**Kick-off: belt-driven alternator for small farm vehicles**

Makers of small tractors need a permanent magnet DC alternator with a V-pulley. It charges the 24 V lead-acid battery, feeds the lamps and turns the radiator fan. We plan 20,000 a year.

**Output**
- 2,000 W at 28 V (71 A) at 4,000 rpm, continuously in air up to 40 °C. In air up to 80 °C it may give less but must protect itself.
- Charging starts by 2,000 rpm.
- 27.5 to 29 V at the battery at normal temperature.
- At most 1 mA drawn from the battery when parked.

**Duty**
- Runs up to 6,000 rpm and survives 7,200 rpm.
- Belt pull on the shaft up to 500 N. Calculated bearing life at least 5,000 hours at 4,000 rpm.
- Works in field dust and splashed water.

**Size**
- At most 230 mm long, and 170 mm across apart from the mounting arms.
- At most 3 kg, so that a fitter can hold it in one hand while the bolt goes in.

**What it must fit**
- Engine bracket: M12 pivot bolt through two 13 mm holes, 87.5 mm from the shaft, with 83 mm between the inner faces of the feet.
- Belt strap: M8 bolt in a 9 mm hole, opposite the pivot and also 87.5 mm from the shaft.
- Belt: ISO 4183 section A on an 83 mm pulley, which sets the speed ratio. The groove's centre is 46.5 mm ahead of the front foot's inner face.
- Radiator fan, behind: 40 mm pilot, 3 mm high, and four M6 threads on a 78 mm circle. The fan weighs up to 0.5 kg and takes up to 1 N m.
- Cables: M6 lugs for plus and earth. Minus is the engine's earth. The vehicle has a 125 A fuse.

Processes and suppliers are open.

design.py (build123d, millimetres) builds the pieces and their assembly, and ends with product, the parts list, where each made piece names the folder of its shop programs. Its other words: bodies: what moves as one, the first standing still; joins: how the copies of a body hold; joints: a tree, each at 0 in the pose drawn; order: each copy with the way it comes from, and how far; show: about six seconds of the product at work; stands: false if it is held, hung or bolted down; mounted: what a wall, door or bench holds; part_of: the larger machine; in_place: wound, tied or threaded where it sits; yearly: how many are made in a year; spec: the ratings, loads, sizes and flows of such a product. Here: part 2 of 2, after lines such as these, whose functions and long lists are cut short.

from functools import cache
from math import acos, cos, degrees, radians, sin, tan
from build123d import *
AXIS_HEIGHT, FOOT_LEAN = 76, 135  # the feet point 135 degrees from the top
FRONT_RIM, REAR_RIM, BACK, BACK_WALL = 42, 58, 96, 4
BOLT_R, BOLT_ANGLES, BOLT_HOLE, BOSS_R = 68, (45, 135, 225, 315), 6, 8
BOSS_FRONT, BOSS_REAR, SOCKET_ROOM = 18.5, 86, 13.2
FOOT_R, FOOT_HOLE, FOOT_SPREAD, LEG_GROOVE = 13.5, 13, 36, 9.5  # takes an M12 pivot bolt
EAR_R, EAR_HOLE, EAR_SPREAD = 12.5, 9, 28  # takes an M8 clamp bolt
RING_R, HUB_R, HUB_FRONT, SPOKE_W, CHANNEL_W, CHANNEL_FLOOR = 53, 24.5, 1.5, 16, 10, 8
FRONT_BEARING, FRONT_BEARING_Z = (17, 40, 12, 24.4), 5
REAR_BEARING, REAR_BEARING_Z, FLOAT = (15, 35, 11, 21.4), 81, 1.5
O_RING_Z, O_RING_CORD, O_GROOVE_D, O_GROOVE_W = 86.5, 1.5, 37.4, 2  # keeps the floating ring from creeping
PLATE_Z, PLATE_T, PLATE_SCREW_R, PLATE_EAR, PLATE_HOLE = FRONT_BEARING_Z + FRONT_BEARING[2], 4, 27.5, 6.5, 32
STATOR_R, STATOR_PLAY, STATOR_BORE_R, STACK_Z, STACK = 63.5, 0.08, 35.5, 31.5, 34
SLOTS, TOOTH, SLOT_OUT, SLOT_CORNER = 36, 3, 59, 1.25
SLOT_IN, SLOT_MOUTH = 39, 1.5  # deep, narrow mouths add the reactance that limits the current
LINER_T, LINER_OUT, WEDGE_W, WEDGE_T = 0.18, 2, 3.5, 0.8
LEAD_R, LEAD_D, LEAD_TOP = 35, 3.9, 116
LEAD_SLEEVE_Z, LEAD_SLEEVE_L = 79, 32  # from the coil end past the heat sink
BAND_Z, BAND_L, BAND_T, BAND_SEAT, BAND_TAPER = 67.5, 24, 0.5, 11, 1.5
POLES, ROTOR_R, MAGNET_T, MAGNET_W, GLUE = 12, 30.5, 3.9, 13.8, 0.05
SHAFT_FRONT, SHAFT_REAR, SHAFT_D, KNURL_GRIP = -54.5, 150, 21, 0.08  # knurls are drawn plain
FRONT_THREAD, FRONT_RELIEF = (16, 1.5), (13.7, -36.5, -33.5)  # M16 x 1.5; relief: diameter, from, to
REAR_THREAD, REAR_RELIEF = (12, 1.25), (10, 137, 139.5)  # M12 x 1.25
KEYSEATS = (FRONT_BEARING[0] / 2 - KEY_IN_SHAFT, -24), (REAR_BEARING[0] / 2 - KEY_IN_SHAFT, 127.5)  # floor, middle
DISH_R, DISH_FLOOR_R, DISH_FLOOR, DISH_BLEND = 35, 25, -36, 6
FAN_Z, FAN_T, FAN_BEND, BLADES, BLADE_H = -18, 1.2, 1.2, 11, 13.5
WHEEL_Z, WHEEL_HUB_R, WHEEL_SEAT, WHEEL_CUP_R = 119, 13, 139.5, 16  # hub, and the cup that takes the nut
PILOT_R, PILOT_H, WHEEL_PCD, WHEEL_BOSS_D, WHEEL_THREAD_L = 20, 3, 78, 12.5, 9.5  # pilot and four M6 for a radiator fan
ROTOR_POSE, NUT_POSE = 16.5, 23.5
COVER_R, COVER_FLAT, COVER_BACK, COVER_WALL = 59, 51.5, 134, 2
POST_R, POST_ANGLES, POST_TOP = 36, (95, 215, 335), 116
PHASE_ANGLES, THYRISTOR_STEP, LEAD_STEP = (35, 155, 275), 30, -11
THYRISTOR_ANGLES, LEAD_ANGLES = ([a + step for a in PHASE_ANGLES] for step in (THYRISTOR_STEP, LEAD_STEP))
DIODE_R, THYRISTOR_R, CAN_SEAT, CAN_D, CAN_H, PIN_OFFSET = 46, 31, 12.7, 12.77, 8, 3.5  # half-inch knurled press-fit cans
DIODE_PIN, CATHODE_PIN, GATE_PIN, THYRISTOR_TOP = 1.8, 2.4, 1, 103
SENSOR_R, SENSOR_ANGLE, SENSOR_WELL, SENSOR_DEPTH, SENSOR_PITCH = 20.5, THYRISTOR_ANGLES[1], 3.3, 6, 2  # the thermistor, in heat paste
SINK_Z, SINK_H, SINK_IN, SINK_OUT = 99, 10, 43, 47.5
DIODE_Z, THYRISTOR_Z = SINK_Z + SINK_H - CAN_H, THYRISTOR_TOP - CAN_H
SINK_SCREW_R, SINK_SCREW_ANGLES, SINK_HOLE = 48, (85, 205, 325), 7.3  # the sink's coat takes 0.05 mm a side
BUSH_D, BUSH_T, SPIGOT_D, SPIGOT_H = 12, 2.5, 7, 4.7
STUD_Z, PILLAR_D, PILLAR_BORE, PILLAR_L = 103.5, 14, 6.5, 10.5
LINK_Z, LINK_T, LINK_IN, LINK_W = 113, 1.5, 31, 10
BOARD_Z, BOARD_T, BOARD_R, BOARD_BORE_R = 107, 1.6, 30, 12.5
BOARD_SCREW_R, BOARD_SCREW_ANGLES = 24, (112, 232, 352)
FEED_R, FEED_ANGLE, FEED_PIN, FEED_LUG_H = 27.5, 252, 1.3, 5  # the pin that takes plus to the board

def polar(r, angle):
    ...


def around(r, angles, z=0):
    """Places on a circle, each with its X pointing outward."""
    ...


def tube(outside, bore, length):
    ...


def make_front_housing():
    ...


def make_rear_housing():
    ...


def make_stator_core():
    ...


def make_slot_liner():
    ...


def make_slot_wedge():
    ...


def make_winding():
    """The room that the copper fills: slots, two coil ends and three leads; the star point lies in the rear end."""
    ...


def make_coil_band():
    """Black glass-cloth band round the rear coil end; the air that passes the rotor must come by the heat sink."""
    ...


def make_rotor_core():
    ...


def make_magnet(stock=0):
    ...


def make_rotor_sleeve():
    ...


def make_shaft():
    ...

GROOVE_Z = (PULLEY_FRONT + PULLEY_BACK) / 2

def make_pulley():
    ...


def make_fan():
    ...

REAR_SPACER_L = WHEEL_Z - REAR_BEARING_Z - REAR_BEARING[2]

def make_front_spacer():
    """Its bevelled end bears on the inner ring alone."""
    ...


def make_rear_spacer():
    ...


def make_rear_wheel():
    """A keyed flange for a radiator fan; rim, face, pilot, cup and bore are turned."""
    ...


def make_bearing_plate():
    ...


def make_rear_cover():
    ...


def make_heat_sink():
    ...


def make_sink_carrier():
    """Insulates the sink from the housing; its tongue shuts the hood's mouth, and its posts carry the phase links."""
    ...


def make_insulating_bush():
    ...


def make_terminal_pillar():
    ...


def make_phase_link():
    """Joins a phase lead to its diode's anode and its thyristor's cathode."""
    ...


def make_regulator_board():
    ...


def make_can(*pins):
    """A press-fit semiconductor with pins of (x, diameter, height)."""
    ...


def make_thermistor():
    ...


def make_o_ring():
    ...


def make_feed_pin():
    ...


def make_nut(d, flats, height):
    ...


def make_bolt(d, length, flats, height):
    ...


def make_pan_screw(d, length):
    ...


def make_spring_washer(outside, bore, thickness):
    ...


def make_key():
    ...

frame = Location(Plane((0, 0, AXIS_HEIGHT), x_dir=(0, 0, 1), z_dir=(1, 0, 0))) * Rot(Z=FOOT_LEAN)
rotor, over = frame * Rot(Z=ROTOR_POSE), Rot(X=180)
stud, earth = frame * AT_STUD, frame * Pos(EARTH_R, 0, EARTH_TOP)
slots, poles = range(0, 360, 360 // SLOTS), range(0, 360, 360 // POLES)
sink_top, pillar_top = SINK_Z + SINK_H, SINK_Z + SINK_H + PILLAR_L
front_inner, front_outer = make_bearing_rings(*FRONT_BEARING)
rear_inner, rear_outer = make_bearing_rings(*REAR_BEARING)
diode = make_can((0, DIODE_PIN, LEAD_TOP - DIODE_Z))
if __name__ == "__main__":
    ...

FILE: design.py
    thyristor = make_can((PIN_OFFSET, CATHODE_PIN, LEAD_TOP - THYRISTOR_Z), (-PIN_OFFSET, GATE_PIN, BOARD_Z + 3 - THYRISTOR_Z))
    terminal_washer, key = tube(14, 6.4, 1.5), make_key()

    def ring(piece, r, angles, z, on=frame):
        return [on * place * piece for place in around(r, angles, z)]

    assembly = Compound(children=[
        frame * make_front_housing(),  # Front housing-1
        frame * make_rear_housing(),  # Rear housing-1
        *ring(make_bolt(5, 60, 8, 3.5), BOLT_R, BOLT_ANGLES, BOSS_REAR),  # Through-bolt
        frame * Pos(Z=STACK_Z) * make_stator_core(),  # Stator core-1
        *ring(make_slot_liner(), 0, slots, STACK_Z - LINER_OUT),  # Slot liner
        *ring(make_slot_wedge(), SLOT_IN + WEDGE_T / 2, slots, STACK_Z - LINER_OUT),  # Slot wedge
        frame * Pos(Z=STACK_Z) * make_winding(),  # Winding-1
        frame * Pos(Z=BAND_Z) * make_coil_band(),  # Coil band-1
        *ring(tube(5, 4, LEAD_SLEEVE_L), LEAD_R, LEAD_ANGLES, LEAD_SLEEVE_Z),  # Lead sleeve
        rotor * make_shaft(),  # Shaft-1
        rotor * Pos(Z=STACK_Z) * make_rotor_core(),  # Rotor core-1
        *ring(make_magnet(), 0, poles, STACK_Z, rotor),  # Magnet
        rotor * Pos(Z=STACK_Z) * make_rotor_sleeve(),  # Rotor sleeve-1
        rotor * Pos(Z=FRONT_BEARING_Z) * front_inner,  # Front bearing inner-1
        frame * Pos(Z=FRONT_BEARING_Z) * front_outer,  # Front bearing outer-1
        rotor * Pos(Z=REAR_BEARING_Z) * rear_inner,  # Rear bearing inner-1
        frame * Pos(Z=REAR_BEARING_Z) * rear_outer,  # Rear bearing outer-1
        frame * Pos(Z=O_RING_Z) * make_o_ring(),  # Bearing O-ring-1
        frame * Pos(Z=PLATE_Z) * make_bearing_plate(),  # Bearing plate-1
        *ring(over * make_pan_screw(4, 14), PLATE_SCREW_R, BOLT_ANGLES, CHANNEL_FLOOR),  # Plate screw
        rotor * Pos(Z=FAN_Z + FAN_T) * make_front_spacer(),  # Front spacer-1
        *[rotor * Location((floor, 0, z), (0, 90, 0)) * key for floor, z in KEYSEATS],  # Key
        rotor * Pos(Z=FAN_Z) * make_fan(),  # Fan-1
        rotor * make_pulley(),  # Pulley-1
        rotor * Pos(Z=DISH_FLOOR) * over * make_spring_washer(27.4, 16.2, 3.5),  # Pulley lock washer-1
        rotor * Pos(Z=DISH_FLOOR - 3.5) * Rot(Z=NUT_POSE) * over * make_nut(16, 24, 8),  # Pulley nut-1
        *ring(thyristor, THYRISTOR_R, THYRISTOR_ANGLES, THYRISTOR_Z),  # Thyristor
        frame * Pos(Z=BACK) * make_sink_carrier(),  # Sink carrier-1
        frame * Pos(Z=SINK_Z) * make_heat_sink(),  # Heat sink-1
        *ring(diode, DIODE_R, PHASE_ANGLES, DIODE_Z),  # Diode
        frame * Pos(*polar(FEED_R, FEED_ANGLE), SINK_Z) * make_feed_pin(),  # Feed pin-1
        *ring(over * make_insulating_bush(), SINK_SCREW_R, SINK_SCREW_ANGLES, sink_top + BUSH_T),  # Insulating bush
        *ring(tube(12, 4.3, 1), SINK_SCREW_R, SINK_SCREW_ANGLES, sink_top + BUSH_T),  # Sink washer
        *ring(tube(9, 4.3, 1), SINK_SCREW_R, SINK_SCREW_ANGLES, sink_top + BUSH_T + 1),  # Sink lock washer
        *ring(make_pan_screw(4, 25), SINK_SCREW_R, SINK_SCREW_ANGLES, sink_top + BUSH_T + 2),  # Sink screw
        frame * Pos(Z=BOARD_Z) * make_regulator_board(),  # Regulator board-1
        *ring(make_thermistor(), SENSOR_R, [SENSOR_ANGLE], THYRISTOR_TOP - SENSOR_DEPTH),  # Thermistor
        *ring(make_pan_screw(3, 8), BOARD_SCREW_R, BOARD_SCREW_ANGLES, BOARD_Z + BOARD_T),  # Board screw
        *ring(make_phase_link(), 0, PHASE_ANGLES, LINK_Z),  # Phase link
        stud * Pos(Z=STUD_Z) * over * make_bolt(6, 30, 10, 4),  # Plus stud-1
        stud * Pos(Z=sink_top) * make_terminal_pillar(),  # Terminal pillar-1
        stud * Pos(Z=pillar_top) * terminal_washer,  # Terminal washer-1
        stud * Pos(Z=pillar_top + 1.5) * make_nut(6, 10, 5.2),  # Terminal nut-1
        earth * terminal_washer,  # Terminal washer-2
        earth * Pos(Z=1.5) * make_bolt(6, 12, 10, 4),  # Earth screw-1
        frame * make_rear_cover(),  # Rear cover-1
        *ring(make_pan_screw(4, 10), POST_R, POST_ANGLES, POST_TOP + COVER_WALL),  # Cover screw
        rotor * Pos(Z=WHEEL_Z - REAR_SPACER_L) * make_rear_spacer(),  # Rear spacer-1
        rotor * make_rear_wheel(),  # Rear wheel-1
        rotor * Pos(Z=WHEEL_SEAT) * tube(29, 13, 3),  # Wheel lock washer-1
        rotor * Pos(Z=WHEEL_SEAT + 3) * make_nut(12, 18, 6),  # Wheel nut-1
    ])


def copies(name, count):
    return [f"{name}-{k + 1}" for k in range(count)]


def made(name, material, finish, **more):
    return {name: {"folder": name.lower().replace(" ", "_"), "material": material, "finish": finish, **more}}


def from_rear(names, travel):
    return {"put": names, "from": [1, 0, 0], "travel": travel}


def from_front(names, travel):
    return {"put": names, "from": [-1, 0, 0], "travel": travel}


YELLOW = "yellow zinc"
ROTOR = ["Shaft-1", "Rotor core-1", *copies("Magnet", POLES), "Rotor sleeve-1", "Front bearing inner-1", "Rear bearing inner-1", "Front spacer-1", *copies("Key", 2),
         "Fan-1", "Pulley-1", "Pulley lock washer-1", "Pulley nut-1", "Rear spacer-1", "Rear wheel-1", "Wheel lock washer-1", "Wheel nut-1"]

product = {
    "name": "Permanent magnet DC alternator with V-pulley, 28 V 2000 W",
    "yearly": 20000,
    "pieces": {
        **made("Front housing", "aluminium A380", "cast aluminium"),
        **made("Rear housing", "aluminium A380", "cast aluminium"),
        **made("Stator core", "electrical steel M400-50A", "black paint"),
        **made("Slot liner", "aramid paper", "white plastic"),
        **made("Slot wedge", "pultruded GRP", "#b9a869 plastic"),
        **made("Winding", "copper winding", "#6e2c1e paint"),
        **made("Coil band", "insulation winding", "black plastic"),
        **made("Shaft", "steel C45", "bright steel", threads=[
            {"male": True, "d": d, "pitch": pitch, "from": [0, 0, start], "to": [0, 0, end]}
            for (d, pitch), start, end in ((FRONT_THREAD, SHAFT_FRONT, FRONT_RELIEF[1]), (REAR_THREAD, SHAFT_REAR, REAR_RELIEF[2]))]),
        **made("Rotor core", "electrical steel M400-50A", "bright steel"),
        **made("Magnet", "magnet NdFeB", "nickel"),
        **made("Rotor sleeve", "stainless steel 304", "stainless steel"),
        **made("Bearing plate", "steel DC01", "zinc steel"),
        **made("Front spacer", "free-cutting steel 11SMnPb30", "zinc steel"),
        **made("Fan", "steel DC01", YELLOW),
        **made("Pulley", "cast iron", "black paint"),
        **made("Sink carrier", "BMC", "black plastic"),
        # Tinned, then coated with epoxy once diodes, feed pin and stud are in; contact faces and solder ends stay bare
        **made("Heat sink", "aluminium A380", "black paint"),
        **made("Insulating bush", "BMC", "black plastic"),
        **made("Regulator board", "FR4", "green plastic"),
        **made("Phase link", "copper ETP", "tin"),
        **made("Terminal pillar", "brass C360", "tin"),
        **made("Rear cover", "PA6-GF30 V0", "black plastic"),
        **made("Rear spacer", "free-cutting steel 11SMnPb30", "zinc steel"),
        **made("Rear wheel", "aluminium A380", "aluminium"),
        # Through-bolts and pan screws carry a locking patch (DIN 267-28): M5 is drawn to 3 N m, M4 to 1 and M3 to 0.5
        "Through-bolt": {"bought": "ISO4017 M5x60", "finish": YELLOW},
        "Lead sleeve": {"bought": "silicone glass-braid sleeving 4 x 32", "material": "silicone", "finish": "white plastic", "grams": 0.8},
        "Front bearing inner": {"bought": "BEARING 6203"},
        "Front bearing outer": {"bought": "BEARING 6203"},
        "Rear bearing inner": {"bought": "BEARING 6202"},
        "Rear bearing outer": {"bought": "BEARING 6202"},
        "Bearing O-ring": {"bought": "ORING 35x1.5", "material": "rubber FKM"},
        "Plate screw": {"bought": "ISO7045 M4x14"},
        "Key": {"bought": "parallel key DIN6885 A 5 x 5 x 14, steel C45", "material": "steel C45", "finish": "bright steel", "grams": 2.5},
        "Pulley lock washer": {"bought": "spring lock washer M16, DIN 127 B, 16.2 x 27.4 x 3.5", "material": "zinc steel", "finish": YELLOW, "grams": 9.2},
        "Pulley nut": {"bought": "ISO4035 M16x1.5", "finish": YELLOW},  # 50 N m; the key carries the drive
        # The pins of thyristor and diode are insulated from their cans, though each is drawn as one metal body
        "Thyristor": {"bought": "press-fit thyristor 200 V 55 A, junction 150 C, gate 30 mA, knurled 12.77 can, anode to case", "material": "copper", "finish": "nickel", "grams": 8},
        "Diode": {"bought": "press-fit rectifier diode 200 V 50 A, junction 200 C, knurled 12.77 can, cathode to case", "material": "copper", "finish": "nickel", "grams": 7},
        "Thermistor": {"bought": "PTC limit thermistor 110 C, DIN 44081, insulated 3 mm bead", "material": "cast epoxy", "finish": "black plastic", "grams": 0.1},
        "Feed pin": {"bought": "knurled press-in solder pin 1.38 x 11, tinned brass", "material": "brass C360", "finish": "tin", "grams": 0.14},
        "Sink washer": {"bought": "large washer M4, ISO 7093, 4.3 x 12 x 1", "material": "zinc steel", "finish": "zinc steel", "grams": 0.8},
        "Sink lock washer": {"bought": "conical lock washer M4, DIN 6796, 4.3 x 9 x 1", "material": "zinc steel", "finish": "zinc steel", "grams": 0.4},
        "Sink screw": {"bought": "ISO7045 M4x25"},
        "Board screw": {"bought": "ISO7045 M3x8"},
        "Plus stud": {"bought": "ISO4017 M6x30", "finish": "brass"},  # leaves 7 mm for lugs
        "Terminal nut": {"bought": "ISO4032 M6", "finish": "brass"},  # 4 N m; its washer keeps lug, pillar and sink pressed together
        "Terminal washer": {"bought": "conical lock washer M6, DIN 6796, 6.4 x 14 x 1.5", "material": "zinc steel", "finish": "zinc steel", "grams": 1.4},
        "Earth screw": {"bought": "ISO4017 M6x12"},
        "Cover screw": {"bought": "ISO7045 M4x10"},
        "Wheel lock washer": {"bought": "conical lock washer M12, DIN 6796, 13 x 29 x 3", "material": "zinc steel", "finish": "zinc steel", "grams": 12.4},
        "Wheel nut": {"bought": "ISO4035 M12x1.25"},  # 25 N m
    },
    "bodies": {"frame": [], "rotor": ROTOR},
    "joins": [
        *[[name, "Stator core-1", "glue"] for name in copies("Slot liner", SLOTS) + copies("Slot wedge", SLOTS)],
        *[[name, "Winding-1", "glue"] for name in copies("Slot liner", SLOTS) + copies("Lead sleeve", 3) + ["Coil band-1"]],
        ["Rotor core-1", "Shaft-1", "press"],
        *[[name, on, "glue"] for name in copies("Magnet", POLES) for on in ("Rotor core-1", "Rotor sleeve-1")],  # epoxy
        ["Front bearing inner-1", "Shaft-1", "press"],
        ["Rear bearing inner-1", "Shaft-1", "press"],
        *[[name, "Rear housing-1", "press"] for name in copies("Thyristor", 3)],
        *[[name, "Heat sink-1", "press"] for name in copies("Diode", 3) + ["Feed pin-1"]],
        *[[name, "Regulator board-1", "solder"] for name in copies("Thyristor", 3) + ["Feed pin-1", "Thermistor-1"]],
        *[[f"Phase link-{k}", on, "solder"] for k in (1, 2, 3) for on in (f"Diode-{k}", f"Thyristor-{k}", "Winding-1")],
    ],
    "joints": [{"name": "shaft", "type": "hinge", "on": "frame", "moves": "rotor", "at": [0, 0, AXIS_HEIGHT], "axis": [1, 0, 0]}],
    "order": [
        {"group": "stator", "steps": [
            {"put": ["Stator core-1"]}, from_rear(copies("Slot liner", SLOTS), 40), {"put": ["Winding-1"], "in_place": "wound"},
            from_front(copies("Slot wedge", SLOTS), 55), from_rear(["Coil band-1"], 60), from_rear(copies("Lead sleeve", 3), 40)]},
        {"group": "rotor", "steps": [
            {"put": ["Shaft-1"]}, from_front(["Rotor core-1"], 125), from_front(copies("Magnet", POLES), 35), from_front(["Rotor sleeve-1"], 125),
            from_rear(["Rear bearing inner-1", "Rear bearing outer-1"], 70)]},
        # The press tool turns each thyristor by its pins
        {"group": "rear end", "steps": [
            {"put": ["Rear housing-1"]}, from_rear(copies("Thyristor", 3), 25), from_front(["Bearing O-ring-1"], 35), from_front(["@stator"], 65)]},
        {"group": "rectifier", "steps": [
            {"put": ["Heat sink-1"]}, from_rear([*copies("Diode", 3), "Feed pin-1"], 35), from_front(["Plus stud-1"], 45),
            from_rear(["Terminal pillar-1"], 30), from_rear(["Terminal washer-1"], 20), from_rear(["Terminal nut-1"], 20)]},
        {"group": "regulator", "steps": [{"put": ["Regulator board-1"]}, from_front(["Thermistor-1"], 10)]},
        {"put": ["Front housing-1"]},
        from_rear(["Front bearing inner-1", "Front bearing outer-1"], 45), from_rear(["Bearing plate-1"], 30), from_front(copies("Plate screw", 4), 25),
        # The halves are joined in a guide fixture that holds the shaft's centres against the magnets' pull
        from_rear(["@rotor"], 100), from_rear(["@rear end"], 140), from_rear(copies("Through-bolt", 4), 90),
        from_front(["Front spacer-1"], 65), from_rear(["Rear spacer-1"], 60),
        {"put": copies("Key", 2), "from": [0, -sin(radians(FOOT_LEAN + ROTOR_POSE)), cos(radians(FOOT_LEAN + ROTOR_POSE))], "travel": 10},
        from_front(["Fan-1"], 55), from_front(["Pulley-1"], 40), from_front(["Pulley lock washer-1"], 25), from_front(["Pulley nut-1"], 20),
        from_rear(["Sink carrier-1"], 60), from_rear(["@rectifier"], 55), from_rear(copies("Insulating bush", 3), 30),
        from_rear(copies("Sink washer", 3), 20), from_rear(copies("Sink lock washer", 3), 20), from_rear(copies("Sink screw", 3), 45),
        from_rear(copies("Phase link", 3), 20), from_rear(["@regulator"], 55), from_rear(copies("Board screw", 3), 30),
        from_rear(["Rear cover-1"], 60), from_rear(copies("Cover screw", 3), 30), from_rear(["Terminal washer-2"], 20), from_rear(["Earth screw-1"], 20),
        from_rear(["Rear wheel-1"], 35), from_rear(["Wheel lock washer-1"], 15), from_rear(["Wheel nut-1"], 15),
    ],
    "show": [{"move": {"shaft": 180}, "seconds": 2}, {"move": {"shaft": 1440}, "seconds": 4, "steady": True}],
    "stands": False,
    "mounted": ["Front housing-1", "Rear housing-1"],
    "part_of": "farm vehicle's engine",
    "spec": {"volts": 28, "amps": 71, "watts": 2000, "hz": 400, "watts_lost": 470, "cooling": "fan", "grams": 3000,
             "size": [SHAFT_REAR - SHAFT_FRONT, None, None],
             "mates": [["Plus stud-1", "stud M6"], ["Rear wheel-1", f"PCD {WHEEL_PCD}"], ["Pulley-1", "V-belt section A"],
                       ["Front housing-1", f"pivot eye {FOOT_HOLE}"], ["Rear housing-1", f"pivot eye {FOOT_HOLE}"], ["Front housing-1", f"strap eye {EAR_HOLE}"]],
             "loads": [{"joint": "shaft", "newton_metres": 7}, {"on": "Pulley-1", "newtons": 500, "way": [0, 0, -1], "at": [GROOVE_Z, 0, AXIS_HEIGHT]}]},
}
